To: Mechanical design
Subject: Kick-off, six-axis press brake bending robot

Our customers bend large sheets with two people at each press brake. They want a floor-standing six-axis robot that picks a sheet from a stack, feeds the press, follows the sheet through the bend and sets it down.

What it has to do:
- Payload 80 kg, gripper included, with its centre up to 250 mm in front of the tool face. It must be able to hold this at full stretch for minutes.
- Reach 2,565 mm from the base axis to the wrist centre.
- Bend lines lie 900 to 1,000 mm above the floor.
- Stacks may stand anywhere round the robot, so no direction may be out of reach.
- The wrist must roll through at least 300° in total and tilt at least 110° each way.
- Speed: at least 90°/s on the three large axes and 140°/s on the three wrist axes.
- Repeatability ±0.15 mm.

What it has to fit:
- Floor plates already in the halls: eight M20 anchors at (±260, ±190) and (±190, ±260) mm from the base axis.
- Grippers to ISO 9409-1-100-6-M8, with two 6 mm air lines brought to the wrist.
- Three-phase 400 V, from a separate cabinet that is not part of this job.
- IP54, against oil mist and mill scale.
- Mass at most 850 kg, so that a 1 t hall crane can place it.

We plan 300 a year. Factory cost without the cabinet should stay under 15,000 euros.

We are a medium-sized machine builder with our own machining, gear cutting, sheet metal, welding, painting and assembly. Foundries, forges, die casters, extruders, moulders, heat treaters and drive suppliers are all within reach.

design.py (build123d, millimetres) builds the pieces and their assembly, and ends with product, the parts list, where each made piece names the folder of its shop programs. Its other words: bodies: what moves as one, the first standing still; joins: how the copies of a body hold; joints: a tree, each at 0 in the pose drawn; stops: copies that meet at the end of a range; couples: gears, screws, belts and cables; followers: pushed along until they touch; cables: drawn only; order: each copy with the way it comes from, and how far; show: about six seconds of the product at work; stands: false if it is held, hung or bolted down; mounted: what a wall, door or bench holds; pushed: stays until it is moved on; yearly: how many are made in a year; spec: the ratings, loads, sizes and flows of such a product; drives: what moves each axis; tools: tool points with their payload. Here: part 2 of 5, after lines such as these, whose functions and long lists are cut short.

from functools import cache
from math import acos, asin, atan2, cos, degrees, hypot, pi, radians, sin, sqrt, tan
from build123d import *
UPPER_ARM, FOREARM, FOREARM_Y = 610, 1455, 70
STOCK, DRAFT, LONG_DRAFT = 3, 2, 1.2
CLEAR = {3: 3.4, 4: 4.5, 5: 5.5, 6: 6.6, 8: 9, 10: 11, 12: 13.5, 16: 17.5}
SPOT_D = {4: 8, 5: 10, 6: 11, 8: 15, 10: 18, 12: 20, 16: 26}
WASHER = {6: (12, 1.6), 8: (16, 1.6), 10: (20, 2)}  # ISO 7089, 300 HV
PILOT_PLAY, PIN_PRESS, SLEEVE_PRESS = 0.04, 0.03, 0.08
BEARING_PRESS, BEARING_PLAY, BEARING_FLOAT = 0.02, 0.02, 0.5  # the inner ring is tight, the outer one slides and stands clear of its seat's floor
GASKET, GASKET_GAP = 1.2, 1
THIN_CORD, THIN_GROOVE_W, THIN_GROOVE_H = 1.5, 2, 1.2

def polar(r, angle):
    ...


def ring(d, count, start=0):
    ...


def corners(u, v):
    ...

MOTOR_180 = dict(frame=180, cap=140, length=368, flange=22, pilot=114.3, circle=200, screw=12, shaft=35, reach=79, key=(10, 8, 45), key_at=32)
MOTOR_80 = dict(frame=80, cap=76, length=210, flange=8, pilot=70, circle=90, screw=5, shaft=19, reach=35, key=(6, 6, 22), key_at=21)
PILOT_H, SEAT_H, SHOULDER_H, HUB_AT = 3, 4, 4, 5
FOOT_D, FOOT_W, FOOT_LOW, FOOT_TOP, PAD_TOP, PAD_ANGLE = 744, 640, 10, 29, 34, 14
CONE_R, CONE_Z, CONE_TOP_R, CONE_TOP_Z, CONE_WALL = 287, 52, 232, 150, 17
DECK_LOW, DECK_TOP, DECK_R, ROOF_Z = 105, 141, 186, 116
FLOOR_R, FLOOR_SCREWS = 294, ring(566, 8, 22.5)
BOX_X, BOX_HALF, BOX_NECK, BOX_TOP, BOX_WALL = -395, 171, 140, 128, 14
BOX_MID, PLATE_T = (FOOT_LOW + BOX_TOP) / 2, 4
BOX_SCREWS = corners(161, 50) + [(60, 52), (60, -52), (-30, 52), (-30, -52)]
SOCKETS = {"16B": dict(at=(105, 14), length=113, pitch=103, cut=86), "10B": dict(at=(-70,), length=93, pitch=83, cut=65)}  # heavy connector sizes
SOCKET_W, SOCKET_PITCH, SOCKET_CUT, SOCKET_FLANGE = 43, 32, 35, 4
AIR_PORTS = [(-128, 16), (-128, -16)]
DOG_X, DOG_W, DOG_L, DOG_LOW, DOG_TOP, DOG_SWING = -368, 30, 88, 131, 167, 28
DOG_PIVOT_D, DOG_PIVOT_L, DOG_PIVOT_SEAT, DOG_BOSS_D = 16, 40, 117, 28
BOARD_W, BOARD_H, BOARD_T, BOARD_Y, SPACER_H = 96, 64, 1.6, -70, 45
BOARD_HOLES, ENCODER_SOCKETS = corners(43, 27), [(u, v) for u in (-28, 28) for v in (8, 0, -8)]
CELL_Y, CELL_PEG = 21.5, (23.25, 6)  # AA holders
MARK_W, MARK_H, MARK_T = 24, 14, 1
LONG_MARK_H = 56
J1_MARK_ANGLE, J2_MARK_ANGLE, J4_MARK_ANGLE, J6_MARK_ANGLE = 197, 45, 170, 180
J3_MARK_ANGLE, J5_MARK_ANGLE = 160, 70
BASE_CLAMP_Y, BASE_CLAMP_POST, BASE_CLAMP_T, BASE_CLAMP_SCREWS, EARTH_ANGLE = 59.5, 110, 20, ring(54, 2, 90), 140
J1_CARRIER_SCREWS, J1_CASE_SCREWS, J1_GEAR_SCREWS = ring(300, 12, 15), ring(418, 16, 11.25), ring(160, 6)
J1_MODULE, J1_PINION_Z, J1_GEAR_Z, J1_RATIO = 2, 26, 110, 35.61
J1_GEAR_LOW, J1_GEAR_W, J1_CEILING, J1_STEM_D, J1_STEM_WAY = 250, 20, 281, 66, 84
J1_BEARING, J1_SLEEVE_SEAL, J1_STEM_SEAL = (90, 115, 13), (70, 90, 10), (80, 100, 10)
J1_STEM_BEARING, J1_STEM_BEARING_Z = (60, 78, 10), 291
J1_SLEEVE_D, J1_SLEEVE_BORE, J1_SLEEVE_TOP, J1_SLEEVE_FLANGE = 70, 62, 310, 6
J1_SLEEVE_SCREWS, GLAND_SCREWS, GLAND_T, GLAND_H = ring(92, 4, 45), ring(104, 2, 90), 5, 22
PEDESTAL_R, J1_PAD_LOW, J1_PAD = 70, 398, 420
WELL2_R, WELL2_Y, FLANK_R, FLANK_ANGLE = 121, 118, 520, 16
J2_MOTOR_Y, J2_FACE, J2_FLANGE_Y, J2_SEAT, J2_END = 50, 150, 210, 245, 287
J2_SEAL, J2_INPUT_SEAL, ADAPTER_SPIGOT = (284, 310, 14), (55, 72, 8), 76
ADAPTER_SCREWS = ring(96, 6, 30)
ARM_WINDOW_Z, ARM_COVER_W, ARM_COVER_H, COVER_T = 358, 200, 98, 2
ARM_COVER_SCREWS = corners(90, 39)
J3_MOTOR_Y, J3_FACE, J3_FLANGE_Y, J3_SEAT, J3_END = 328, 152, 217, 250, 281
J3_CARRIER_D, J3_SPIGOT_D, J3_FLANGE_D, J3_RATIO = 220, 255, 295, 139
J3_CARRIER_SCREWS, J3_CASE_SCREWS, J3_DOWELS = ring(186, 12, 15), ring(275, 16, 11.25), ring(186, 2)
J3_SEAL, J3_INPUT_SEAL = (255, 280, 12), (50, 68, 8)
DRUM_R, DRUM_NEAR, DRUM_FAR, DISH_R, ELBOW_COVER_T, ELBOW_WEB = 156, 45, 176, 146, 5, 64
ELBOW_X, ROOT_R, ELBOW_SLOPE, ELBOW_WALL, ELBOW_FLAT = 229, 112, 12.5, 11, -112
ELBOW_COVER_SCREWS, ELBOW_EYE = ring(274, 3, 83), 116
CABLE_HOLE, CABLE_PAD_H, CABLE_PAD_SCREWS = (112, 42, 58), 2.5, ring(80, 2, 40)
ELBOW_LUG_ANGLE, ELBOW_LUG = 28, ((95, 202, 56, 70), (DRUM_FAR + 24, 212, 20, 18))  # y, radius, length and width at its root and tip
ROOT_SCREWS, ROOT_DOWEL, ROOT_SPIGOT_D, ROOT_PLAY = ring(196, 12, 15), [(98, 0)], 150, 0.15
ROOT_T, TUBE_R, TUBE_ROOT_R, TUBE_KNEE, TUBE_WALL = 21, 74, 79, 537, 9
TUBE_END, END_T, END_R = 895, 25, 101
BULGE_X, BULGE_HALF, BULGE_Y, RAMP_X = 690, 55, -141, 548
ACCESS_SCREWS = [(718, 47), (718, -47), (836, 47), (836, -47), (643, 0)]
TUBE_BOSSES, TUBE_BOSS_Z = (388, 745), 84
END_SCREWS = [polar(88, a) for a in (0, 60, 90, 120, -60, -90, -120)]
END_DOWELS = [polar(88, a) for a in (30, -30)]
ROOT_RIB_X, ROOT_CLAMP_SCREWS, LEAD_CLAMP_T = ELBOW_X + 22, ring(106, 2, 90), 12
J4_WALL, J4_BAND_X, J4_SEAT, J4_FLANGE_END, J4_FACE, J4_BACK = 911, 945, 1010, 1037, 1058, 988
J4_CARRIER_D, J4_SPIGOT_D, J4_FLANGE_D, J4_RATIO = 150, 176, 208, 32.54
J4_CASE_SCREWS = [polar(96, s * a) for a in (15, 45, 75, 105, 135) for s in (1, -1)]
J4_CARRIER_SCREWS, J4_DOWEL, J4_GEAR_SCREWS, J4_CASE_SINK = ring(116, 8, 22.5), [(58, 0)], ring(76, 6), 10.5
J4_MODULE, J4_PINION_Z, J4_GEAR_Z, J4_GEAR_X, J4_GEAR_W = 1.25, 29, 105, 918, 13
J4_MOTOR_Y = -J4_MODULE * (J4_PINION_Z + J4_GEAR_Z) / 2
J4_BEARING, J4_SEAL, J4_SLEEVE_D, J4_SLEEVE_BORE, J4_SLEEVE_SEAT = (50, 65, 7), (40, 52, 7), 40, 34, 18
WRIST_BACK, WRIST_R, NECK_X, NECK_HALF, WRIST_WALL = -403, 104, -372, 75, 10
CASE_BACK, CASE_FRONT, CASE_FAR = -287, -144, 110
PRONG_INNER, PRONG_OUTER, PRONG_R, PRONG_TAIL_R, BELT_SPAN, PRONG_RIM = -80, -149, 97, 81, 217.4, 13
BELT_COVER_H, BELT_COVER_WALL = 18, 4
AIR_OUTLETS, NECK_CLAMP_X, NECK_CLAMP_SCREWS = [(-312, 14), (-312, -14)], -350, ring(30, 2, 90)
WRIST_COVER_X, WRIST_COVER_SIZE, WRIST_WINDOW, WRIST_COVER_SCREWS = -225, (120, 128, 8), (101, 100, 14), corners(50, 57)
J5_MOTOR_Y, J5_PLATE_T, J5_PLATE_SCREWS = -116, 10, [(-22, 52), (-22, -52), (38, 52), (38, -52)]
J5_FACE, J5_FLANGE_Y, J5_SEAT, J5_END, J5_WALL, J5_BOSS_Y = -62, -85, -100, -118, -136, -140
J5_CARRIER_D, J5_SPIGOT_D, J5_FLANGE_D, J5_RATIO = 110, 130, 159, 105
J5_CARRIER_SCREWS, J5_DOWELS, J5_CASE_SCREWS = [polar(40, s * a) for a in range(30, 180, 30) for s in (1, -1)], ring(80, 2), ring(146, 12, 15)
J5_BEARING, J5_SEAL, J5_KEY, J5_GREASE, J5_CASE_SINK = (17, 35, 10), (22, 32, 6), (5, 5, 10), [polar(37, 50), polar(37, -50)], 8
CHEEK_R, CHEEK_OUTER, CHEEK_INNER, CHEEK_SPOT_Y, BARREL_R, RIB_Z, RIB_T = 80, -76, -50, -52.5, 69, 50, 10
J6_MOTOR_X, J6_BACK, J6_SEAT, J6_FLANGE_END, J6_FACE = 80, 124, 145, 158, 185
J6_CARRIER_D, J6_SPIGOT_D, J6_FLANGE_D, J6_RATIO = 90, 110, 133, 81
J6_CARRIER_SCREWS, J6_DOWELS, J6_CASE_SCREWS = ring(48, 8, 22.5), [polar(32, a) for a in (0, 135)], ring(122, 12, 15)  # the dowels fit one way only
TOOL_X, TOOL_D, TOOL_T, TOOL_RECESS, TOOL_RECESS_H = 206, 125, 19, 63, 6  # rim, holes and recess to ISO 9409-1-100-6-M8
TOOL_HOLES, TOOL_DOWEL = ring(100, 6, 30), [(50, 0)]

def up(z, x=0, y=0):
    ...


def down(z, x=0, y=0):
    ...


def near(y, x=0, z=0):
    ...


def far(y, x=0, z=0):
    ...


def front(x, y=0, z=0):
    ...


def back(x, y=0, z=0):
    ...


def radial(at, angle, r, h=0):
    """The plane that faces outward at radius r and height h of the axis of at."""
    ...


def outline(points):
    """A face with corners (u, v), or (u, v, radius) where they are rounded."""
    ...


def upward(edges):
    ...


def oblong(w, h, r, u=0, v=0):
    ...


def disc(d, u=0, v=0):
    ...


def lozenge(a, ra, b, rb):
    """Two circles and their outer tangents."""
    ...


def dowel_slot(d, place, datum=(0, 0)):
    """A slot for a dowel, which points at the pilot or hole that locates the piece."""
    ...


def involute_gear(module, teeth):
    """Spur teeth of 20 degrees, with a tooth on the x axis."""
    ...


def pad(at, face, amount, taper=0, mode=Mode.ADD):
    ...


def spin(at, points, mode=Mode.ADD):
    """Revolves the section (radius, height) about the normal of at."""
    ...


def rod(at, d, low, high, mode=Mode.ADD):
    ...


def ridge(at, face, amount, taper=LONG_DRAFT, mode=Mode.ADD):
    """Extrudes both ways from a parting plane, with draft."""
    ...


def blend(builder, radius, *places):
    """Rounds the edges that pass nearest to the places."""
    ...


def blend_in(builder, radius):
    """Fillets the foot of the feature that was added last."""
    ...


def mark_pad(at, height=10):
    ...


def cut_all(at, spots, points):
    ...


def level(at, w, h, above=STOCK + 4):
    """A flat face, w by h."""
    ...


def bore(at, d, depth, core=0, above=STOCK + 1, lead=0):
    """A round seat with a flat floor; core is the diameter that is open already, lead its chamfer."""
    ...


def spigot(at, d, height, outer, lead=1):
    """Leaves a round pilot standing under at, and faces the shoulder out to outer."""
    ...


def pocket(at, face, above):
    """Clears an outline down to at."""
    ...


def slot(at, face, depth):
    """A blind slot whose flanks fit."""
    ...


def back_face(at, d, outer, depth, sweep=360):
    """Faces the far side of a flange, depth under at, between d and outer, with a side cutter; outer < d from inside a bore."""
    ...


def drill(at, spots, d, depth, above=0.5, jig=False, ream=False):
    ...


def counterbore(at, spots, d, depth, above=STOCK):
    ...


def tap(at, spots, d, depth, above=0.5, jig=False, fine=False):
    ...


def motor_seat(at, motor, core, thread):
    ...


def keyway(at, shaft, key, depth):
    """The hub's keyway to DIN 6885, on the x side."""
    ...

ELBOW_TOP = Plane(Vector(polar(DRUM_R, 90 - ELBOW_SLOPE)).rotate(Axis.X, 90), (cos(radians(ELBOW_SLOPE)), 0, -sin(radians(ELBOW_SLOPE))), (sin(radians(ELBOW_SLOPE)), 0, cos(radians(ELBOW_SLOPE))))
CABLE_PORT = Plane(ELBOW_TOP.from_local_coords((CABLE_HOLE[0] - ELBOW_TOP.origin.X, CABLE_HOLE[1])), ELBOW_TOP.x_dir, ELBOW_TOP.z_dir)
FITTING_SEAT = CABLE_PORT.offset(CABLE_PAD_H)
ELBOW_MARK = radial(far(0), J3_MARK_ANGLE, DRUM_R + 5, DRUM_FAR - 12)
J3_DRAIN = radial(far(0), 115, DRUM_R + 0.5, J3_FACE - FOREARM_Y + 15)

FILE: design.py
ELBOW_BOSS = Plane(ELBOW_TOP.from_local_coords((114, 4, 9)), ELBOW_TOP.x_dir, ELBOW_TOP.z_dir).rotated((0, 0, 58))


def elbow_body(inset, end):
    """The flare from the drum to the forearm: a cone on the near side, flat above and below on the far side."""
    r = lambda x: (DRUM_R - inset - x * sin(radians(ELBOW_SLOPE))) / cos(radians(ELBOW_SLOPE))
    start = (DRUM_R - inset) * sin(radians(ELBOW_SLOPE))
    section = lambda x, side, round_: front(x) * outline([(-r(x), -r(x), r(x)), (side, -r(x), round_), (side, r(x), round_), (-r(x), r(x), r(x))])
    with BuildPart() as body:
        loft([section(start, DRUM_FAR - 25 - inset, 6), section(end, ROOT_R - inset, 30 - inset)], ruled=True)
        pad(near(DRUM_NEAR + 2), upward([Edge.make_three_point_arc(polar(DRUM_R - inset, 90 - ELBOW_SLOPE), (inset - DRUM_R, 0), polar(DRUM_R - inset, ELBOW_SLOPE - 90)),
                                         Edge.make_line(polar(DRUM_R - inset, ELBOW_SLOPE - 90), polar(DRUM_R - inset, 90 - ELBOW_SLOPE))]), DRUM_NEAR + 2 + 30)
        sweep = outline([(-200, DRUM_NEAR + inset), (-25 + inset, DRUM_NEAR + inset, 160), (150 + inset, ELBOW_FLAT + inset), (300, ELBOW_FLAT + inset), (300, -300), (-200, -300)])
        extrude(down(0).rotated((180, 0, 0)) * Pos(-36, 0, -200) * sweep, amount=410, dir=Vector(0.2, 0, 1).normalized(), mode=Mode.SUBTRACT)
    return body.part


@cache
def elbow_skin():
    with BuildPart() as skin:
        add(elbow_body(0, ELBOW_X - 8))
        rod(far(0), 2 * DRUM_R + 1, DRUM_NEAR + 1, DRUM_FAR + STOCK)
        spin(front(0), [(0, ELBOW_X - 10), (ROOT_R + 0.8, ELBOW_X - 10), (ROOT_R + 0.5, ELBOW_X + STOCK), (0, ELBOW_X + STOCK)])
        loft([near(y, *polar(r, ELBOW_LUG_ANGLE)).rotated((0, -ELBOW_LUG_ANGLE, 0)) * oblong(w, h, 4) for y, r, w, h in ELBOW_LUG])  # stop lug of J3
        mark_pad(ELBOW_MARK)
        pad(ELBOW_TOP.offset(-9), outline([(22, 14), (178, 6), (178, 96), (22, 116)]), 9 + CABLE_PAD_H)
        pad(ELBOW_BOSS.offset(-24), lozenge((-19, 0), 13, (19, 0), 13), 24, 4)
    return skin.part


@cache
def elbow_room():
    with BuildPart() as room:
        add(elbow_body(ELBOW_WALL, ELBOW_X - 30))
        rod(CABLE_PORT, CABLE_HOLE[2], -35, 20)
        rod(front(0), ROOT_SPIGOT_D - 12, 120, ELBOW_X + 20)
        rod(far(0), 2 * DRUM_R + 2, -200, 200, Mode.SUBTRACT)
        ledge = DRUM_NEAR + ELBOW_COVER_T
        spin(far(0), [(0, -150), (DISH_R + 2, -150), (DISH_R, ledge + 1.5), (127, ledge + 1.5), (126, ELBOW_WEB - STOCK, 4), (ELBOW_EYE / 2, ELBOW_WEB - STOCK), (ELBOW_EYE / 2, 90), (0, 90)])
        cut_all(near(ledge), ELBOW_COVER_SCREWS, [(0, -3), (7.5, -3), (7, STOCK), (0, STOCK)])  # pads for the cover
        face, seal = J3_FACE - FOREARM_Y, J3_FLANGE_Y - FOREARM_Y - 18
        spin(far(0), [(0, face - 4), (70, face - 4, 3), (72, face + STOCK), (J3_CARRIER_D / 2 - STOCK, face + STOCK), (J3_CARRIER_D / 2 - STOCK, face + 8 + STOCK), (J3_SPIGOT_D / 2 - 1, face + 8 + STOCK),
                      (J3_SPIGOT_D / 2 - 1, seal - J3_SEAL[2] + STOCK), (J3_SEAL[1] / 2 - STOCK, seal - J3_SEAL[2] + STOCK), (J3_SEAL[1] / 2 - STOCK, seal + STOCK), (J3_FLANGE_D / 2 - 2, seal + STOCK),
                      (J3_FLANGE_D / 2 - 2, DRUM_FAR + 20), (0, DRUM_FAR + 20)])
    return room.part


def make_elbow():
    face, seal = J3_FACE - FOREARM_Y, J3_FLANGE_Y - FOREARM_Y - 18
    with BuildPart() as elbow:
        add(elbow_skin())
        add(elbow_room(), mode=Mode.SUBTRACT)
        bore(far(DRUM_FAR), 2 * DRUM_R + 6, 0, J3_FLANGE_D - 8)
        bore(far(DRUM_FAR), J3_FLANGE_D + 3, DRUM_FAR - seal, J3_SEAL[1] - 10, above=0.5, lead=1)
        bore(far(seal), J3_SEAL[1], J3_SEAL[2], J3_SPIGOT_D - 6, above=0.5, lead=1)
        bore(far(seal - J3_SEAL[2]), J3_SPIGOT_D + 4, seal - J3_SEAL[2] - face - 8, J3_CARRIER_D - 10, above=0.5)
        bore(far(face + 8), J3_CARRIER_D, 8, 136, above=0.5, lead=1)
        drill(far(face), J3_CARRIER_SCREWS, CLEAR[12], face - ELBOW_WEB + 4)
        drill(far(face), J3_DOWELS, 10 - PIN_PRESS, 12, ream=True)
        ledge = near(DRUM_NEAR + ELBOW_COVER_T)
        counterbore(ledge, ELBOW_COVER_SCREWS, 17, 0, above=STOCK + 1)
        tap(ledge, ELBOW_COVER_SCREWS, 5, 11, jig=True)
        counterbore(near(ELBOW_WEB), J3_CARRIER_SCREWS, SPOT_D[12], 0, above=STOCK + 1)
        bore(front(ELBOW_X), 2 * ROOT_R + 8, 0, ROOT_SPIGOT_D - 16)
        bore(front(ELBOW_X), ROOT_SPIGOT_D, 8, ROOT_SPIGOT_D - 16, above=0.5, lead=1)
        tap(front(ELBOW_X), ROOT_SCREWS, 10, 21)
        drill(front(ELBOW_X), ROOT_DOWEL, 8 - PIN_PRESS, 12, ream=True)
        tap(ELBOW_BOSS, ring(38, 2), 6, 9, jig=True)  # for the gripper's own hoses
        tap(FITTING_SEAT, CABLE_PAD_SCREWS, 5, 10, jig=True)
        tap(J3_DRAIN, [(0, 0)], 10, 30, jig=True, fine=True)
    return elbow.part


@cache
def elbow_cover_skin():
    with BuildPart() as skin:
        pad(down(STOCK), disc(2 * DISH_R - 3), ELBOW_COVER_T + STOCK, 4)
        pad(down(1 - ELBOW_COVER_T, 86, 46), lozenge((-16, 0), 13, (16, 0), 13), 10, 6)
    return skin.part.rotate(Axis.X, 180)


def make_elbow_cover():
    with BuildPart() as cover:
        add(elbow_cover_skin())
        drill(up(ELBOW_COVER_T), ELBOW_COVER_SCREWS, CLEAR[5], ELBOW_COVER_T + STOCK + 1, jig=True)
        level(down(0), 2 * DISH_R + 4, 2 * DISH_R + 4)
        tap(up(ELBOW_COVER_T + 9, 86, -46), ring(32, 2), 6, 8, jig=True)
    return cover.part


# Forearm

ACCESS_WINDOW = outline([(BULGE_X - 39, -39, 39), (TUBE_END - 20, -39, 8), (TUBE_END - 20, 39, 8), (BULGE_X - 39, 39, 39)])


def bulge_side(inset, end):
    r = BULGE_HALF - inset
    return outline([(BULGE_X - r, -r, r), (end, -r), (end, r), (BULGE_X - r, r, r)])


@cache
def forearm_skin():
    root, flange = ELBOW_X + ROOT_T + STOCK, TUBE_END - END_T - STOCK
    with BuildPart() as ramp:
        ridge(up(0), outline([(RAMP_X - 25, -35), (BULGE_X - 35, BULGE_Y + 6), (BULGE_X + 20, BULGE_Y + 6), (BULGE_X + 20, 0), (RAMP_X - 25, 0)]), BULGE_HALF - 3)
        blend(ramp, 24, *((590, -85, side * BULGE_HALF) for side in (1, -1)))
    with BuildPart() as skin:
        spin(front(0), [(0, ELBOW_X - 6 - STOCK), (ROOT_SPIGOT_D / 2 + STOCK, ELBOW_X - 6 - STOCK), (ROOT_SPIGOT_D / 2 + STOCK, ELBOW_X - STOCK), (ROOT_R, ELBOW_X - STOCK), (ROOT_R, root - 0.5), (86, root + 2.5),
                        (85, root + 9, 3), (TUBE_ROOT_R, root + 11, 6), (TUBE_R - 1, TUBE_KNEE - 3), (TUBE_R, TUBE_KNEE), (TUBE_R, flange - 10, 6), (78.5, flange - 6), (78.5, flange - 2.5), (END_R, flange + 0.5),
                        (END_R, TUBE_END + STOCK), (0, TUBE_END + STOCK)])
        add(ramp.part)
        blend_in(skin, 4)
        pad(near(0), bulge_side(0, TUBE_END + STOCK), STOCK - BULGE_Y)
        blend_in(skin, 4)
        for x in TUBE_BOSSES:
            loft([up(z, x) * lozenge((0, -34), r, (0, 34), r) for z, r in ((48, 14.5), (TUBE_BOSS_Z, 11))], ruled=True)
            blend_in(skin, 4)
    return skin.part


@cache
def forearm_room():
    inner = TUBE_R - TUBE_WALL
    with BuildPart() as room:
        spin(front(0), [(0, ELBOW_X - 40), (inner, ELBOW_X - 40), (inner, ROOT_RIB_X, 4), (45, ROOT_RIB_X), (45, ROOT_RIB_X + 10), (TUBE_ROOT_R - TUBE_WALL, ELBOW_X + 50, 10),
                        (inner - 1, TUBE_KNEE), (inner, TUBE_END + 30), (0, TUBE_END + 30)])
        pad(near(0), bulge_side(8, TUBE_END + 30), -BULGE_Y - 11)
        pad(up(16 - BULGE_HALF), outline([(RAMP_X + 5, -35), (BULGE_X - 22, BULGE_Y + 22), (BULGE_X, BULGE_Y + 22), (BULGE_X, 0), (RAMP_X + 5, 0)]), 2 * BULGE_HALF - 32)
        pad(near(BULGE_Y + 20), ACCESS_WINDOW, 45)
        pad(front(TUBE_END - 30, BULGE_Y + 15), oblong(20, 54, 4), 60)  # the motor's sockets pass here
    return room.part


def make_forearm():
    with BuildPart() as tube:
        add(forearm_skin())
        add(forearm_room(), mode=Mode.SUBTRACT)
        bore(back(ELBOW_X - 6), ROOT_SPIGOT_D + 10, 0, 2 * (TUBE_R - TUBE_WALL) - 6)
        spigot(back(ELBOW_X - 6), ROOT_SPIGOT_D - ROOT_PLAY, 6, 2 * ROOT_R + 6)
        drill(back(ELBOW_X), ROOT_SCREWS, CLEAR[10], ROOT_T + STOCK + 1)
        drill(back(ELBOW_X), ROOT_DOWEL, 8, 12, ream=True)
        back_face(back(ELBOW_X), 174, 2 * ROOT_R + 4, ROOT_T)
        level(front(TUBE_END, -20), 260, 2 * END_R + 6)
        drill(front(TUBE_END), END_SCREWS, CLEAR[8], END_T + STOCK + 1)
        drill(front(TUBE_END), END_DOWELS, 8 - PIN_PRESS, 12, ream=True)
        back_face(front(TUBE_END), 159, 2 * END_R + 4, END_T, 240)
        level(near(BULGE_Y, (BULGE_X - BULGE_HALF + TUBE_END) / 2), TUBE_END - BULGE_X + BULGE_HALF + 10, 2 * BULGE_HALF + 6)
        tap(near(BULGE_Y), ACCESS_SCREWS, 4, 8)
        for x in TUBE_BOSSES:
            tap(up(TUBE_BOSS_Z, x), ring(68, 2, 90), 6, 10, jig=True)
        tap(back(ROOT_RIB_X), ROOT_CLAMP_SCREWS, 5, 18, jig=True)
    return tube.part


J4_MOTOR_SEAT = back(TUBE_END, J4_MOTOR_Y)
J4_GREASE = [radial(front(0), 300, 110.5, 974), radial(front(0, J4_MOTOR_Y), 200, 45.5, 932)]
HOUSING_MARK = radial(front(0), J4_MARK_ANGLE, 113, 998)


@cache
def j4_housing_skin():
    with BuildPart() as skin:
        spin(front(0), [(0, TUBE_END - STOCK), (107, TUBE_END - STOCK), (107.8, 927, 3), (115, 934, 3), (115.3, J4_BAND_X), (115, 955, 3), (110.8, 959, 3), (109.7, J4_SEAT + STOCK), (0, J4_SEAT + STOCK)])
        pad(front(TUBE_END - STOCK), oblong(-BULGE_Y, 2 * BULGE_HALF, 4, BULGE_Y / 2), J4_WALL - TUBE_END + STOCK)
        blend_in(skin, 4)
        spin(front(0, J4_MOTOR_Y), [(0, J4_WALL - 1), (46, J4_WALL - 1), (44, 953, 8), (0, 953)])
        blend_in(skin, 4)
        pad(up(85, 914, 15), oblong(30, 58, 7), 31, DRAFT)
        blend_in(skin, 4)
        mark_pad(HOUSING_MARK)
    return skin.part


@cache
def j4_housing_room():
    with BuildPart() as room:
        spin(front(0), [(0, TUBE_END - 25), (22, TUBE_END - 25), (22, J4_WALL + STOCK), (42, J4_WALL + STOCK), (44, J4_WALL), (72, J4_WALL, 4), (74, J4_BAND_X, 10), (J4_SPIGOT_D / 2 - 7, 965, 10),
                        (J4_SPIGOT_D / 2 - 7, J4_BACK - 1), (J4_SPIGOT_D / 2 - STOCK, J4_BACK - 1), (J4_SPIGOT_D / 2 - STOCK, J4_SEAT + 25), (0, J4_SEAT + 25)])
        spin(front(0, J4_MOTOR_Y), [(0, TUBE_END - 25), (31, TUBE_END - 25), (31, 944, 4), (0, 944)])
    return room.part


def make_j4_housing():
    with BuildPart() as housing:
        add(j4_housing_skin())
        add(j4_housing_room(), mode=Mode.SUBTRACT)
        drill(front(J4_SEAT), J4_CASE_SCREWS, CLEAR[8], J4_SEAT - TUBE_END + STOCK + 1, above=STOCK + 1, jig=True)
        bore(front(J4_SEAT), 226, 0, J4_SPIGOT_D - 10)
        bore(front(J4_SEAT), J4_SPIGOT_D, J4_SEAT - J4_BACK + 1.5, J4_SPIGOT_D - 20, above=0.5, lead=1)
        bore(front(J4_WALL + 0.5), 92, 0, 40)
        bore(front(J4_WALL + 0.5), J4_BEARING[1] + BEARING_PLAY, J4_BEARING[2] + 0.5 + BEARING_FLOAT, 40, above=0.5, lead=0.5)
        bore(front(J4_WALL - J4_BEARING[2]), J4_BEARING[1] - 6, 0.8, 40, above=0.5)
        level(back(TUBE_END, -16), 256, 226)
        bore(back(TUBE_END), J4_SEAL[1], J4_SEAL[2], 40, above=0.5, lead=0.5)
        motor_seat(J4_MOTOR_SEAT, MOTOR_80, 58, 10)
        bore(J4_MOTOR_SEAT, MOTOR_80["pilot"] + 2 * THIN_GROOVE_W, THIN_GROOVE_H, 66, above=0.5)
        counterbore(back(TUBE_END), J4_CASE_SCREWS, WASHER[8][0] + 1, J4_CASE_SINK)
        tap(back(TUBE_END), END_SCREWS, 8, 21)
        drill(back(TUBE_END), END_DOWELS[:1], 8, 12, ream=True)
        slot(back(TUBE_END), dowel_slot(8, END_DOWELS[1], END_DOWELS[0]), 12)  # the first dowel locates the housing and the second clocks it
        tap(up(116, 914, 15), ring(28, 2, 90), 6, 8, jig=True)
        for port, depth in zip(J4_GREASE, (32, 20)):
            tap(port, [(0, 0)], 10, depth, jig=True, fine=True)
    return housing.part


# Wrist

def prong_side(inset):
    return lozenge((-BELT_SPAN, 0), PRONG_TAIL_R - inset, (0, 0), PRONG_R - inset)


def rim_screws():
    tail, nose, lean = PRONG_TAIL_R - 6.5, PRONG_R - 6.5, 90 + degrees(asin((PRONG_R - PRONG_TAIL_R) / BELT_SPAN))
    start, end = Vector(-BELT_SPAN, 0) + polar(tail, lean), Vector(polar(nose, lean))
    side = [start + (end - start) * f for f in (0.13, 0.57, 1)]
    return [(p.X, s * p.Y) for p in side for s in (1, -1)] + [(nose, 0), (-BELT_SPAN - tail, 0)]


J5_MOTOR_SEAT = near(J5_MOTOR_Y, -BELT_SPAN)
J5_SEAL_Y = J5_BOSS_Y + J5_BEARING[2] + BEARING_FLOAT
WRIST_COVER_SEAT = far(CASE_FAR, WRIST_COVER_X)
J4_MARK = radial(front(0), J4_MARK_ANGLE, WRIST_R + 3, WRIST_BACK + 15)
PRONG_MARK = radial(far(0), J5_MARK_ANGLE, PRONG_R + 3, PRONG_INNER - 11)


def neck_section(x, y, half_w, half_h, r):
    """A rounded box whose upright sides have draft from the middle."""
    belly = half_w + half_h * tan(radians(LONG_DRAFT))
    return front(x, y) * outline([(belly, 0), (half_w, half_h, r), (-half_w, half_h, r), (-belly, 0), (-half_w, -half_h, r), (half_w, -half_h, r)])

@cache
def wrist_skin():
    with BuildPart() as case:
        top = NECK_HALF + 1
        pad(near(CASE_FAR + STOCK), outline([(CASE_BACK - 1.6, 0), (CASE_BACK, -top, 16), (CASE_FRONT - 22, -top, 14), (CASE_FRONT, -30, 30), (CASE_FRONT, 30, 30), (CASE_FRONT - 22, top, 14),
                                             (CASE_BACK, top, 16)]), CASE_FAR + STOCK - PRONG_INNER + 10)
        pad(front(CASE_FRONT - 2, 62), oblong(36, 26, 4), 4, 10)  # for the rating plate
    with BuildPart() as skin:
        add(case.part)
        spin(front(0), [(0, WRIST_BACK - STOCK), (WRIST_R, WRIST_BACK - STOCK), (WRIST_R, NECK_X - 1.5, 4), (NECK_HALF, NECK_X + 1.5), (0, NECK_X + 1.5)])
        neck = lambda x, grow: neck_section(x, 0, NECK_HALF + grow, NECK_HALF + grow, 40 + grow)
        loft([neck(NECK_X - 2, 8), neck(NECK_X + 4, 1.5), neck(NECK_X + 12, 0)], ruled=True)
        blend_in(skin, 4)
        loft([neck(NECK_X + 12, 0), neck(CASE_BACK - 30, 0), neck_section(CASE_BACK - 12, 1, 82, NECK_HALF, 35), neck_section(CASE_BACK + 6, 4, 101, NECK_HALF, 24)], ruled=True)
        pad(near(PRONG_INNER), prong_side(0), PRONG_INNER - PRONG_OUTER + STOCK)
        web = outline([(CASE_FRONT - 30, PRONG_INNER - 5), (CASE_FRONT + 45, PRONG_INNER - 5), (CASE_FRONT + 45, PRONG_INNER + 0.5), (CASE_FRONT - 16, PRONG_INNER + 0.5, 44), (CASE_FRONT - 16, -20), (CASE_FRONT - 30, -20)])
        pad(up(1 - NECK_HALF), web, 2 * NECK_HALF - 2)
        pad(up(80, WRIST_BACK + 14, 13), oblong(24, 66, 5), 35, DRAFT)
        blend_in(skin, 4)
        pad(up(55, -318, 0), lozenge((0, 22), 14, (0, 50), 14), 27, 5)
        blend_in(skin, 4)
        mark_pad(J4_MARK)
        mark_pad(PRONG_MARK)
    return skin.part


@cache
def wrist_room():
    inner = NECK_HALF - WRIST_WALL
    with BuildPart() as room:
        pad(front(NECK_X + 10), oblong(2 * inner, 2 * inner, 34), CASE_BACK - NECK_X + 10)
        pad(near(CASE_FAR - WRIST_WALL), oblong(CASE_FRONT - CASE_BACK - 32, 2 * inner, 16, (CASE_FRONT + CASE_BACK) / 2 - 6), CASE_FAR - WRIST_WALL - PRONG_INNER - 6)
        pad(J5_MOTOR_SEAT.offset(-50), oblong(104, 86, 8, -6), 70)
        pad(WRIST_COVER_SEAT.offset(-15), oblong(*WRIST_WINDOW), 40)
        pad(near(J5_WALL - STOCK), prong_side(PRONG_RIM), 35)
        pad(near(J5_WALL - 2), disc(48), J5_WALL - J5_BOSS_Y + STOCK - 2, 10, Mode.SUBTRACT)
        pad(near(J5_MOTOR_Y - STOCK), lozenge((-BELT_SPAN, 0), PRONG_TAIL_R - PRONG_RIM - 0.5, (-BELT_SPAN + 55, 0), PRONG_TAIL_R - PRONG_RIM), 30)
        spin(far(0), [(0, J5_WALL - 20), (13, J5_WALL - 20), (13, J5_END - 3), (J5_SPIGOT_D / 2 - 6, J5_END - 3), (J5_SPIGOT_D / 2 - 6, J5_END - 1), (J5_SPIGOT_D / 2 - STOCK, J5_END - 1), (J5_SPIGOT_D / 2 - STOCK, J5_SEAT + STOCK),
                      (J5_FLANGE_D / 2 - 2, J5_SEAT + STOCK), (J5_FLANGE_D / 2 - 2, PRONG_INNER + 20), (0, PRONG_INNER + 20)])
        rod(front(0), J4_SLEEVE_BORE - 2, WRIST_BACK - 25, NECK_X + 15)
    return room.part


def make_wrist_body():
    with BuildPart() as wrist:
        add(wrist_skin())
        add(wrist_room(), mode=Mode.SUBTRACT)
        level(near(PRONG_OUTER, -100), 410, 2 * PRONG_R + 6)
        tap(near(PRONG_OUTER), rim_screws(), 4, 10)
        pocket(J5_MOTOR_SEAT, outline([(-56, -36, 12), (-32, -62, 12), (58, -62, 12), (58, 62, 12), (-32, 62, 12), (-56, 36, 12)]), J5_MOTOR_Y - PRONG_OUTER)
        tap(J5_MOTOR_SEAT, J5_PLATE_SCREWS, 6, 14)
        counterbore(near(J5_WALL), J5_GREASE, SPOT_D[5], 0, above=STOCK + 1)
        tap(near(J5_WALL), J5_GREASE, 5, 17, above=STOCK + 1)
        bore(near(J5_BOSS_Y), 52, 0, 22)
        bore(near(J5_BOSS_Y), J5_BEARING[1] + BEARING_PLAY, J5_BEARING[2] + BEARING_FLOAT, 22, above=0.5, lead=0.5)
        bore(near(J5_SEAL_Y), J5_SEAL[1], J5_SEAL[2], 22, above=0.5, lead=0.3)
        drill(near(J5_WALL), J5_CASE_SCREWS, CLEAR[6], J5_SEAT - J5_WALL + STOCK + 1, above=STOCK + 1)
        counterbore(near(J5_WALL), J5_CASE_SCREWS, WASHER[6][0] + 1, J5_CASE_SINK, above=STOCK + 1)
        bore(far(PRONG_INNER), J5_FLANGE_D + 2, PRONG_INNER - J5_SEAT, J5_SPIGOT_D - 10, above=0.5, lead=1)
        bore(far(J5_SEAT), J5_SPIGOT_D, J5_SEAT - J5_END + 1.5, J5_SPIGOT_D - 16, above=0.5, lead=0.5)
        level(far(CASE_FAR, (CASE_BACK + CASE_FRONT) / 2), CASE_FRONT - CASE_BACK + 8, 2 * NECK_HALF + 10)
        tap(WRIST_COVER_SEAT, WRIST_COVER_SCREWS, 4, 7)
        seat = J4_FACE - FOREARM
        level(back(WRIST_BACK), 2 * WRIST_R + 16, 240)
        bore(back(WRIST_BACK), J4_CARRIER_D, seat - WRIST_BACK, J4_SLEEVE_BORE - 4, above=0.5, lead=1)
        bore(back(seat), J4_SLEEVE_D, J4_SLEEVE_SEAT, J4_SLEEVE_BORE - 6, above=0.5, lead=0.5)
        tap(back(seat), J4_CARRIER_SCREWS, 8, 23)
        drill(back(seat), J4_DOWEL, 8 - PIN_PRESS, 12, ream=True)
        tap(up(82, -318, 36), ring(28, 2, 90), 6, 8, jig=True)
        tap(down(-NECK_HALF), AIR_OUTLETS, 10, WRIST_WALL + 4, jig=True, fine=True)
        drill(down(-NECK_HALF, NECK_CLAMP_X), NECK_CLAMP_SCREWS, CLEAR[5], WRIST_WALL + 1, jig=True)
    return wrist.part


@cache
def belt_cover_skin():
    with BuildPart() as skin:
        loft([up(z) * prong_side(inset) for z, inset in ((-STOCK, 0), (4, 0.4), (BELT_COVER_H - 2, 27), (BELT_COVER_H, 35))], ruled=True)
    return skin.part


@cache
def belt_cover_room():
    with BuildPart() as room:
        loft([up(z) * prong_side(inset) for z, inset in ((-STOCK - 1, PRONG_RIM), (2, PRONG_RIM + 1), (BELT_COVER_H - BELT_COVER_WALL, 36))], ruled=True)
    return room.part


def make_belt_cover():
    with BuildPart() as cover:
        add(belt_cover_skin())
        add(belt_cover_room(), mode=Mode.SUBTRACT)
        level(down(0, -100), 410, 2 * PRONG_R + 6)
        drill(down(0), rim_screws(), CLEAR[4], 10)
        counterbore(up(4), rim_screws(), SPOT_D[4], 0, above=7)
    return cover.part


# Head

RIB_OUTLINE = [(-44, CHEEK_INNER - 8), (-44, CHEEK_INNER + 10), (101, 106, 6), (123, 62), (123, 4), (86, CHEEK_INNER - 8)]
J6_GREASE = [radial(front(0), angle, BARREL_R + 1, 116) for angle in (122, 0)]
CHEEK_MARK = radial(far(0), J5_MARK_ANGLE, PRONG_R + 3, CHEEK_OUTER + 12)
BARREL_MARK = radial(front(0), J6_MARK_ANGLE, BARREL_R + 2, J6_SEAT - 10)
RIB_WINDOW = [(22, -4, 5), (94, 62, 7), (94, -4, 6)]
RIB_HOLES = [(17 + 21 * k, 11 + 21 * k) for k in range(4)]


@cache
def head_skin():
    with BuildPart() as skin:
        spin(far(0), [(0, CHEEK_OUTER - STOCK), (CHEEK_R, CHEEK_OUTER - STOCK), (CHEEK_R - 1, CHEEK_INNER, 5), (0, CHEEK_INNER)])
        spin(front(0), [(0, J6_MOTOR_X - STOCK), (57, J6_MOTOR_X - STOCK, 3), (59, 108, 6), (BARREL_R - 3, 112, 3), (BARREL_R - 3, 121, 2), (BARREL_R, 124, 2), (BARREL_R, J6_SEAT + STOCK), (0, J6_SEAT + STOCK)])
        blend_in(skin, 4)
        loft([front(20, -63) * oblong(24, 2 * RIB_Z + 44, 8), front(J6_MOTOR_X - 8, -58) * oblong(26, 2 * RIB_Z + 26, 10), front(120, -30) * oblong(62, 2 * RIB_Z + 8, 26)], ruled=True)
        for at in (up(RIB_Z), up(-RIB_Z)):
            pad(at, outline(RIB_OUTLINE) - outline(RIB_WINDOW), RIB_T * at.origin.Z / RIB_Z, DRAFT)
        for port in J6_GREASE:
            pad(port.offset(-14), disc(20), 14, 8)
        mark_pad(CHEEK_MARK, 30)
        mark_pad(BARREL_MARK)
        mark_pad(radial(front(0), 90, BARREL_R + 3, J6_SEAT - 10))
    return skin.part


@cache
def head_room():
    with BuildPart() as room:
        spin(front(0), [(0, J6_MOTOR_X - 20), (31, J6_MOTOR_X - 20), (31, 96), (46, 98, 5), (J6_SPIGOT_D / 2 - 6, J6_BACK - 1), (J6_SPIGOT_D / 2 - STOCK, J6_BACK - 1), (J6_SPIGOT_D / 2 - STOCK, J6_SEAT + 25), (0, J6_SEAT + 25)])
        spin(far(0), [(0, CHEEK_OUTER - 25), (J5_SPIGOT_D / 2 - 1, CHEEK_OUTER - 25), (J5_SPIGOT_D / 2 - 1, J5_FACE - 4 - STOCK), (J5_CARRIER_D / 2 - STOCK, J5_FACE - 4 - STOCK), (J5_CARRIER_D / 2 - STOCK, J5_FACE - STOCK), (0, J5_FACE - STOCK)])
    return room.part


def make_head():
    with BuildPart() as head:
        add(head_skin())
        add(head_room(), mode=Mode.SUBTRACT)
        level(near(CHEEK_OUTER), 2 * CHEEK_R + 8, 2 * CHEEK_R + 8)
        bore(near(CHEEK_OUTER), J5_SPIGOT_D + 3, J5_FACE - 4 - CHEEK_OUTER, J5_CARRIER_D - 10, above=0.5, lead=0.5)
        bore(near(J5_FACE - 4), J5_CARRIER_D, 4, above=0.5, lead=0.5)
        drill(near(J5_FACE), J5_CARRIER_SCREWS, CLEAR[8], CHEEK_INNER - J5_FACE + 2)
        drill(near(J5_FACE), J5_DOWELS, 8 - PIN_PRESS, CHEEK_INNER - J5_FACE + 2, ream=True)
        counterbore(far(CHEEK_SPOT_Y), J5_CARRIER_SCREWS, WASHER[8][0] + 1, 0, above=6)
        level(front(J6_SEAT), 2 * BARREL_R + 6, 2 * BARREL_R + 6)
        bore(front(J6_SEAT), J6_SPIGOT_D, J6_SEAT - J6_BACK + 1.5, J6_SPIGOT_D - 16, above=0.5, lead=0.5)
        bore(front(98), MOTOR_80["pilot"], 98 - J6_MOTOR_X + STOCK + 1, 58, above=1)
        back_face(front(J6_SEAT), 108, 60, J6_SEAT - J6_MOTOR_X)
        back_face(front(J6_SEAT), MOTOR_80["pilot"] + 2 * THIN_GROOVE_W, 60, J6_SEAT - J6_MOTOR_X - THIN_GROOVE_H)
        tap(front(J6_SEAT), J6_CASE_SCREWS, 5, 14)
        tap(back(J6_MOTOR_X), ring(MOTOR_80["circle"], 4, 45), 5, 10, jig=True)
        tap(up(RIB_Z + RIB_T), RIB_HOLES, 4, RIB_T + 2, jig=True)
        for port in J6_GREASE:
            tap(port, [(0, 0)], 10, 24, jig=True, fine=True)
    return head.part


# Turned pieces, each about z. OUTSIDE and INSIDE run from the low end to the high one, as (diameter, z).

def shaft_piece(outside, inside):
    spin(Plane.XY, [(d / 2, z) for d, z in outside + inside[::-1]])


J1_SLEEVE_LOW = DECK_LOW - J1_SLEEVE_FLANGE
J1_SLEEVE_OUTSIDE = [(107, J1_SLEEVE_LOW), (108, J1_SLEEVE_LOW + 0.5), (108, DECK_LOW), (J1_SLEEVE_D - PILOT_PLAY, DECK_LOW), (J1_SLEEVE_D - PILOT_PLAY, J1_SLEEVE_TOP - 3), (J1_SLEEVE_D - 2, J1_SLEEVE_TOP)]
J1_SLEEVE_INSIDE = [(J1_SLEEVE_BORE + 3, J1_SLEEVE_LOW), (J1_SLEEVE_BORE, J1_SLEEVE_LOW + 1.5), (J1_SLEEVE_BORE, J1_SLEEVE_TOP - 1.5), (J1_SLEEVE_BORE + 3, J1_SLEEVE_TOP)]


def make_j1_sleeve():
    with BuildPart() as sleeve:
        shaft_piece(J1_SLEEVE_OUTSIDE, J1_SLEEVE_INSIDE)
        drill(down(J1_SLEEVE_LOW), J1_SLEEVE_SCREWS, CLEAR[6], J1_SLEEVE_FLANGE + 1, jig=True)
    return sleeve.part


J4_SLEEVE_LOW, J4_SLEEVE_TOP = TUBE_END - 4, J4_FACE + J4_SLEEVE_SEAT
J4_SLEEVE_OUTSIDE = [(J4_SLEEVE_D - 2, J4_SLEEVE_LOW), (J4_SLEEVE_D + SLEEVE_PRESS, J4_SLEEVE_LOW + 3), (J4_SLEEVE_D + SLEEVE_PRESS, J4_SLEEVE_TOP - 2), (J4_SLEEVE_D - 1, J4_SLEEVE_TOP)]
J4_SLEEVE_INSIDE = [(J4_SLEEVE_BORE + 2, J4_SLEEVE_LOW), (J4_SLEEVE_BORE, J4_SLEEVE_LOW + 1), (J4_SLEEVE_BORE, J4_SLEEVE_TOP - 1), (J4_SLEEVE_BORE + 2, J4_SLEEVE_TOP)]


def make_j4_sleeve():
    with BuildPart() as sleeve:
        shaft_piece(J4_SLEEVE_OUTSIDE, J4_SLEEVE_INSIDE)
    return sleeve.part


ADAPTER_FLANGE = J2_MOTOR_Y + 22
ADAPTER_OUTSIDE = [(228, J2_MOTOR_Y), (230, J2_MOTOR_Y + 1), (230, ADAPTER_FLANGE - 1), (228, ADAPTER_FLANGE), (140, ADAPTER_FLANGE), (130, ADAPTER_FLANGE + 5), (130, WELL2_Y - 1), (128, WELL2_Y),
                   (ADAPTER_SPIGOT - PILOT_PLAY, WELL2_Y), (ADAPTER_SPIGOT - PILOT_PLAY, WELL2_Y + 7), (ADAPTER_SPIGOT - 2, WELL2_Y + 8)]
ADAPTER_SEAL_Y = J2_MOTOR_Y + 14
ADAPTER_INSIDE = [(MOTOR_180["pilot"] + 1, J2_MOTOR_Y), (MOTOR_180["pilot"], J2_MOTOR_Y + 0.5), (MOTOR_180["pilot"], J2_MOTOR_Y + SEAT_H), (J2_INPUT_SEAL[1] + 2, J2_MOTOR_Y + SEAT_H),
                  (J2_INPUT_SEAL[1], J2_MOTOR_Y + SEAT_H + 1), (J2_INPUT_SEAL[1], ADAPTER_SEAL_Y + J2_INPUT_SEAL[2]), (60, ADAPTER_SEAL_Y + J2_INPUT_SEAL[2]), (60, WELL2_Y + 8)]


def make_j2_motor_flange():
    with BuildPart() as flange:
        shaft_piece(ADAPTER_OUTSIDE, ADAPTER_INSIDE)
        drill(down(J2_MOTOR_Y + SEAT_H), ADAPTER_SCREWS, CLEAR[8], WELL2_Y - J2_MOTOR_Y - SEAT_H + 1)
        counterbore(down(J2_MOTOR_Y + SEAT_H), ADAPTER_SCREWS, 14, 9, above=0.5)
        tap(down(J2_MOTOR_Y), ring(MOTOR_180["circle"], 4, 45), 12, 26)
    return flange.part


def blank_rim(module, teeth, low, high):
    return [(module * (teeth + 2), low), (module * (teeth + 2), high)]


def cut_teeth(module, teeth, low, high):
    with BuildPart(mode=Mode.PRIVATE) as gaps:
        rod(Plane.XY, module * (teeth + 3), low, high)
        pad(up(low), involute_gear(module, teeth), high - low, mode=Mode.SUBTRACT)
    add(gaps.part, mode=Mode.SUBTRACT)


# The J1 pinion counts from the motor's flange. Its draw bolt pulls it against the shaft's end, and a bearing beside the teeth takes their force.
J1_TEETH_AT, J1_PINION_END = J1_PAD - J1_GEAR_LOW - J1_GEAR_W - 1, J1_PAD - J1_GEAR_LOW + 1
J1_JOURNAL_END = J1_PAD - J1_STEM_BEARING_Z
J1_JOURNAL_AT, J1_JOURNAL_D = J1_JOURNAL_END - J1_STEM_BEARING[2], J1_STEM_BEARING[0] + BEARING_PRESS
J1_PINION_OUTSIDE = [(J1_STEM_SEAL[0] - 2, HUB_AT), (J1_STEM_SEAL[0], HUB_AT + 1), (J1_STEM_SEAL[0], 17), (J1_STEM_D, 29), (J1_STEM_D, J1_JOURNAL_AT), (J1_JOURNAL_D, J1_JOURNAL_AT),
                     (J1_JOURNAL_D, J1_JOURNAL_END), (J1_MODULE * (J1_PINION_Z + 2), J1_JOURNAL_END + 2), (44, J1_JOURNAL_END + 2), (44, J1_TEETH_AT), *blank_rim(J1_MODULE, J1_PINION_Z, J1_TEETH_AT, J1_PINION_END)]
J1_PINION_INSIDE = [(MOTOR_180["shaft"] + 2, HUB_AT), (MOTOR_180["shaft"], HUB_AT + 1), (MOTOR_180["shaft"], MOTOR_180["reach"]), (25, MOTOR_180["reach"]), (CLEAR[12], MOTOR_180["reach"] + 2.1), (CLEAR[12], J1_PINION_END)]
J1_KEYWAY_L, RUN_OUT_D = 52, 14
RUN_OUT = radial(up(0), 0, J1_STEM_D / 2, HUB_AT + J1_KEYWAY_L + 2)


def make_j1_pinion():
    with BuildPart() as pinion:
        shaft_piece(J1_PINION_OUTSIDE, J1_PINION_INSIDE)
        drill(RUN_OUT, [(0, 0)], RUN_OUT_D, 21, jig=True)  # the broach runs out here; a sealing cap shuts it
        keyway(down(HUB_AT), MOTOR_180["shaft"], MOTOR_180["key"], J1_KEYWAY_L)
        cut_teeth(J1_MODULE, J1_PINION_Z, J1_TEETH_AT, J1_PINION_END)
    return pinion.part


J1_GEAR_TOP, J1_HUB_TOP, J1_GEAR_PILOT = J1_GEAR_LOW + J1_GEAR_W, J1_CEILING + J1_BEARING[2], 100
J1_GEAR_OUTSIDE = [*blank_rim(J1_MODULE, J1_GEAR_Z, J1_GEAR_LOW, J1_GEAR_TOP), (97, J1_GEAR_TOP), (97, J1_CEILING), (J1_BEARING[0] + BEARING_PRESS, J1_CEILING), (J1_BEARING[0] + BEARING_PRESS, J1_HUB_TOP - 1), (J1_BEARING[0] - 2, J1_HUB_TOP)]
J1_GEAR_INSIDE = [(J1_GEAR_PILOT + 2, J1_GEAR_LOW), (J1_GEAR_PILOT, J1_GEAR_LOW + 1), (J1_GEAR_PILOT, J1_GEAR_LOW + 6), (76, J1_GEAR_LOW + 6), (76, J1_HUB_TOP)]


def make_j1_centre_gear():
    with BuildPart() as gear:
        shaft_piece(J1_GEAR_OUTSIDE, J1_GEAR_INSIDE)
        drill(up(J1_GEAR_TOP), J1_GEAR_SCREWS, CLEAR[8], J1_GEAR_W + 1, jig=True)
        cut_teeth(J1_MODULE, J1_GEAR_Z, J1_GEAR_LOW, J1_GEAR_TOP)
    return gear.part


# The J4 pinion counts from the motor's flange. It stands past the shaft's end, so that the end screw clamps it on the shaft's shoulder.
J4_TEETH_AT, J4_PINION_END = J4_GEAR_X - TUBE_END - 1, MOTOR_80["reach"] + 1
J4_PINION_OUTSIDE = [(31, SHOULDER_H), (32, SHOULDER_H + 0.5), (32, J4_TEETH_AT), *blank_rim(J4_MODULE, J4_PINION_Z, J4_TEETH_AT, J4_PINION_END)]
J4_PINION_INSIDE = [(MOTOR_80["shaft"] + 1, SHOULDER_H), (MOTOR_80["shaft"], SHOULDER_H + 0.5), (MOTOR_80["shaft"], J4_PINION_END - 0.5), (MOTOR_80["shaft"] + 1, J4_PINION_END)]


def make_j4_pinion():
    with BuildPart() as pinion:
        shaft_piece(J4_PINION_OUTSIDE, J4_PINION_INSIDE)
        keyway(up(J4_PINION_END), MOTOR_80["shaft"], MOTOR_80["key"], J4_PINION_END - SHOULDER_H)
        cut_teeth(J4_MODULE, J4_PINION_Z, J4_TEETH_AT, J4_PINION_END)
    return pinion.part


J4_GEAR_END, J4_HUB_X, J4_GEAR_PILOT = J4_GEAR_X + J4_GEAR_W, J4_WALL - J4_BEARING[2], 56
J4_GEAR_OUTSIDE = [(J4_BEARING[0] - 1, J4_HUB_X), (J4_BEARING[0] + BEARING_PRESS, J4_HUB_X + 0.5), (J4_BEARING[0] + BEARING_PRESS, J4_WALL), (54, J4_WALL), (54, J4_GEAR_X), *blank_rim(J4_MODULE, J4_GEAR_Z, J4_GEAR_X, J4_GEAR_END)]
J4_GEAR_INSIDE = [(43, J4_HUB_X), (43, J4_GEAR_END - 4), (J4_GEAR_PILOT, J4_GEAR_END - 4), (J4_GEAR_PILOT, J4_GEAR_END - 0.5), (J4_GEAR_PILOT + 1, J4_GEAR_END)]


def make_j4_centre_gear():
    with BuildPart() as gear:
        shaft_piece(J4_GEAR_OUTSIDE, J4_GEAR_INSIDE)
        drill(down(J4_GEAR_X), J4_GEAR_SCREWS, CLEAR[5], J4_GEAR_W + 1, jig=True)
        cut_teeth(J4_MODULE, J4_GEAR_Z, J4_GEAR_X, J4_GEAR_END)
    return gear.part


TOOL_BACK = J6_FACE - 3
TOOL_OUTSIDE = [(103, TOOL_BACK), (104, TOOL_BACK + 0.5), (104, TOOL_X - TOOL_T), (TOOL_D - 2, TOOL_X - TOOL_T), (TOOL_D, TOOL_X - TOOL_T + 1), (TOOL_D, TOOL_X - 1), (TOOL_D - 2, TOOL_X)]
TOOL_INSIDE = [(J6_CARRIER_D + 1, TOOL_BACK), (J6_CARRIER_D, TOOL_BACK + 0.5), (J6_CARRIER_D, J6_FACE), (20, J6_FACE), (20, TOOL_X - TOOL_RECESS_H), (TOOL_RECESS, TOOL_X - TOOL_RECESS_H),
               (TOOL_RECESS, TOOL_X - 0.5), (TOOL_RECESS + 1, TOOL_X)]
TOOL_SCREW_SEAT, TOOL_DOWEL_DEPTH = TOOL_X - TOOL_RECESS_H - 8.5, 8


def make_tool_flange():
    with BuildPart() as flange:
        shaft_piece(TOOL_OUTSIDE, TOOL_INSIDE)
        floor = up(TOOL_X - TOOL_RECESS_H)
        drill(floor, J6_CARRIER_SCREWS, CLEAR[8], TOOL_X - TOOL_RECESS_H - J6_FACE + 1)
        counterbore(up(TOOL_SCREW_SEAT), J6_CARRIER_SCREWS, 14, 0, above=9)
        tap(up(TOOL_X), TOOL_HOLES, 8, 12)
        drill(up(TOOL_X), TOOL_DOWEL, 8, 9, ream=True)
        counterbore(up(TOOL_X), [polar(TOOL_D / 2 + 7, 150)], 20, TOOL_T + 1, above=0.5)  # notch for the gripper's hoses
        counterbore(up(TOOL_X), [polar(TOOL_D / 2 + 2.5, J6_MARK_ANGLE)], 6, TOOL_T + 1, above=0.5)  # zero groove
        drill(down(J6_FACE), [(x, -y) for x, y in J6_DOWELS], 8 - PIN_PRESS, TOOL_DOWEL_DEPTH, ream=True)
    return flange.part


# Milled pieces

DOG_OUTLINE = [(-DOG_W / 2, -DOG_W / 2, DOG_W / 2), (DOG_L, -DOG_W / 2, 4), (DOG_L, DOG_W / 2, 4), (-DOG_W / 2, DOG_W / 2, DOG_W / 2)]
DOG_H, DOG_PIVOT_HEAD = DOG_TOP - DOG_LOW, DOG_PIVOT_SEAT + DOG_PIVOT_L


# Its nose stays in the stop pin's path at either end of its swing, so the pin always meets a flank and turns it over.
def make_stop_dog():
    with BuildPart() as dog:
        pad(up(0), outline(DOG_OUTLINE), DOG_H)
        drill(up(DOG_H), [(0, 0)], DOG_PIVOT_D, DOG_H + 1, ream=True)
        counterbore(up(DOG_PIVOT_HEAD - DOG_LOW - 0.2), [(0, 0)], 25, 0, above=11)
    return dog.part


J5_PLATE_OUTLINE = [(-52, -34, 8), (-30, -59, 8), (52, -59, 8), (52, 59, 8), (-30, 59, 8), (-52, 34, 8)]
J5_SLOT = 2


def make_j5_motor_plate():
    with BuildPart() as plate:
        pad(up(0), outline(J5_PLATE_OUTLINE), J5_PLATE_T)
        bore(down(0), MOTOR_80["pilot"], J5_PLATE_T + 1, above=0.5, lead=0.5)
        tap(down(0), ring(MOTOR_80["circle"], 4, 45), 5, J5_PLATE_T + 2)
        for x, y in J5_PLATE_SCREWS:  # slots to tension the belt
            pocket(down(J5_PLATE_T + 0.5), lozenge((x - J5_SLOT, y), CLEAR[6] / 2, (x + J5_SLOT, y), CLEAR[6] / 2), J5_PLATE_T + 1)
    return plate.part


# Sheet pieces

def sheet(face, thickness, windows=(), holes=(), d=0):
    with BuildSketch(mode=Mode.PRIVATE) as blank:
        add(face)
        for window in [*windows, *(disc(d, *spot) for spot in holes)]:
            add(window, mode=Mode.SUBTRACT)
    extrude(blank.sketch, amount=thickness)


def socket_screws(size):
    return [(y + u, v) for y in SOCKETS[size]["at"] for u, v in corners(SOCKET_PITCH / 2, SOCKETS[size]["pitch"] / 2)]


BOX_OUTLINE = oblong(2 * BOX_HALF - 3, BOX_TOP - FOOT_LOW, 4)
SPACER_SPOTS, POST_SPOTS = [(BOARD_Y + u, v) for u, v in BOARD_HOLES], [(BASE_CLAMP_Y + u, v) for u, v in BASE_CLAMP_SCREWS]


def make_connector_plate():
    with BuildPart() as plate:
        sheet(BOX_OUTLINE, PLATE_T, [oblong(SOCKET_CUT, s["cut"], 3, y) for s in SOCKETS.values() for y in s["at"]], BOX_SCREWS, CLEAR[5])
        tap(up(PLATE_T), socket_screws("16B") + socket_screws("10B"), 4, PLATE_T + 2, jig=True)
        tap(up(PLATE_T), AIR_PORTS, 10, PLATE_T + 4, jig=True, fine=True)
        tap(up(PLATE_T), SPACER_SPOTS, 3, PLATE_T + 2, jig=True)
        tap(up(PLATE_T), POST_SPOTS, 5, PLATE_T + 2, jig=True)
    return plate.part


def make_connector_gasket():
    with BuildPart() as gasket:
        sheet(BOX_OUTLINE, GASKET, [oblong(2 * (BOX_HALF - BOX_WALL - 5), BOX_TOP - FOOT_LOW - 2 * BOX_WALL, 4)], BOX_SCREWS, CLEAR[5])
    return gasket.part


ACCESS_OUTLINE = outline([(BULGE_X - BULGE_HALF, -BULGE_HALF, BULGE_HALF), (TUBE_END - 2, -BULGE_HALF, 2), (TUBE_END - 2, BULGE_HALF, 2), (BULGE_X - BULGE_HALF, BULGE_HALF, BULGE_HALF)])


def make_access_plate():
    with BuildPart() as plate:
        sheet(ACCESS_OUTLINE, COVER_T, holes=ACCESS_SCREWS, d=CLEAR[4])
    return plate.part


def make_access_gasket():
    with BuildPart() as gasket:
        sheet(ACCESS_OUTLINE, GASKET, [ACCESS_WINDOW], ACCESS_SCREWS, CLEAR[4])
    return gasket.part


def make_floor_plate():
    with BuildSketch() as blank:
        Circle(FLOOR_R)
        with PolarLocations(0, 4, 45):
            add(outline([(0, 0), polar(FOOT_D, -PAD_ANGLE - 1), polar(FOOT_D, PAD_ANGLE + 1)]), mode=Mode.SUBTRACT)
        Circle(CONE_R - 13)
        fillet(blank.vertices(), 4)
    with BuildPart() as plate:
        sheet(blank.sketch, COVER_T, holes=FLOOR_SCREWS, d=CLEAR[5])
    return plate.part


def make_arm_cover():
    with BuildPart() as cover:
        sheet(oblong(ARM_COVER_W, ARM_COVER_H, 9), COVER_T, holes=ARM_COVER_SCREWS, d=CLEAR[5])
    return cover.part


WRIST_COVER_T, WRIST_PORT_SCREWS = 4, ring(42, 2)


def make_wrist_cover():
    with BuildPart() as cover:
        sheet(oblong(*WRIST_COVER_SIZE), WRIST_COVER_T, [disc(22)], WRIST_COVER_SCREWS, CLEAR[4])
        tap(up(WRIST_COVER_T), WRIST_PORT_SCREWS, 4, WRIST_COVER_T + 2, jig=True)
    return cover.part


def make_wrist_gasket():
    with BuildPart() as gasket:
        sheet(oblong(*WRIST_COVER_SIZE), GASKET, [oblong(*WRIST_WINDOW)], WRIST_COVER_SCREWS, CLEAR[4])
    return gasket.part


def make_belt_gasket():
    with BuildPart() as gasket:
        sheet(prong_side(0), GASKET, [prong_side(PRONG_RIM)], rim_screws(), CLEAR[4])
    return gasket.part


# Each axis has a pair of marks. They are glued on when the robot has been calibrated and stands at its zeros, with their lines in one line.
MARK_LINE, LONG_MARK_LINE = MARK_H - 4, LONG_MARK_H - 4


def mark_plate(height, line):
    sheet(oblong(MARK_W, height, 1.5), MARK_T)
    pad(up(MARK_T), oblong(0.3, line, 0), -0.3, mode=Mode.SUBTRACT)


def make_zero_mark():
    with BuildPart() as mark:
        mark_plate(MARK_H, MARK_LINE)
    return mark.part


def make_long_zero_mark():  # reaches across a reducer's case
    with BuildPart() as mark:
        mark_plate(LONG_MARK_H, LONG_MARK_LINE)
    return mark.part


def make_battery_board():
    with BuildPart() as board:
        pegs = [disc(2.6, -s * CELL_PEG[0], y + s * CELL_PEG[1]) for y in (CELL_Y, -CELL_Y) for s in (1, -1)]
        sheet(oblong(BOARD_W, BOARD_H, 0), BOARD_T, pegs, BOARD_HOLES, 3.2)
    return board.part


# Bought servo motors: the flange face is z = 0, the shaft points to +z, the plugs stand on the +y side

def motor_section(half, notch):
    step = (half - notch) / 4
    corner = [(half, notch - 1.4 * step), (half - step, notch - 0.5 * step), (half - 2.2 * step, notch - 0.5 * step), (half - 2.8 * step, notch), (notch, notch)]
    corner = corner if half > 50 else [(half, notch), (notch, notch)]
    corner += [(v, u) for u, v in corner[-2::-1]]
    return outline([tuple(Vector(p).rotate(Axis.Z, 90 * k))[:2] for k in range(4) for p in corner])
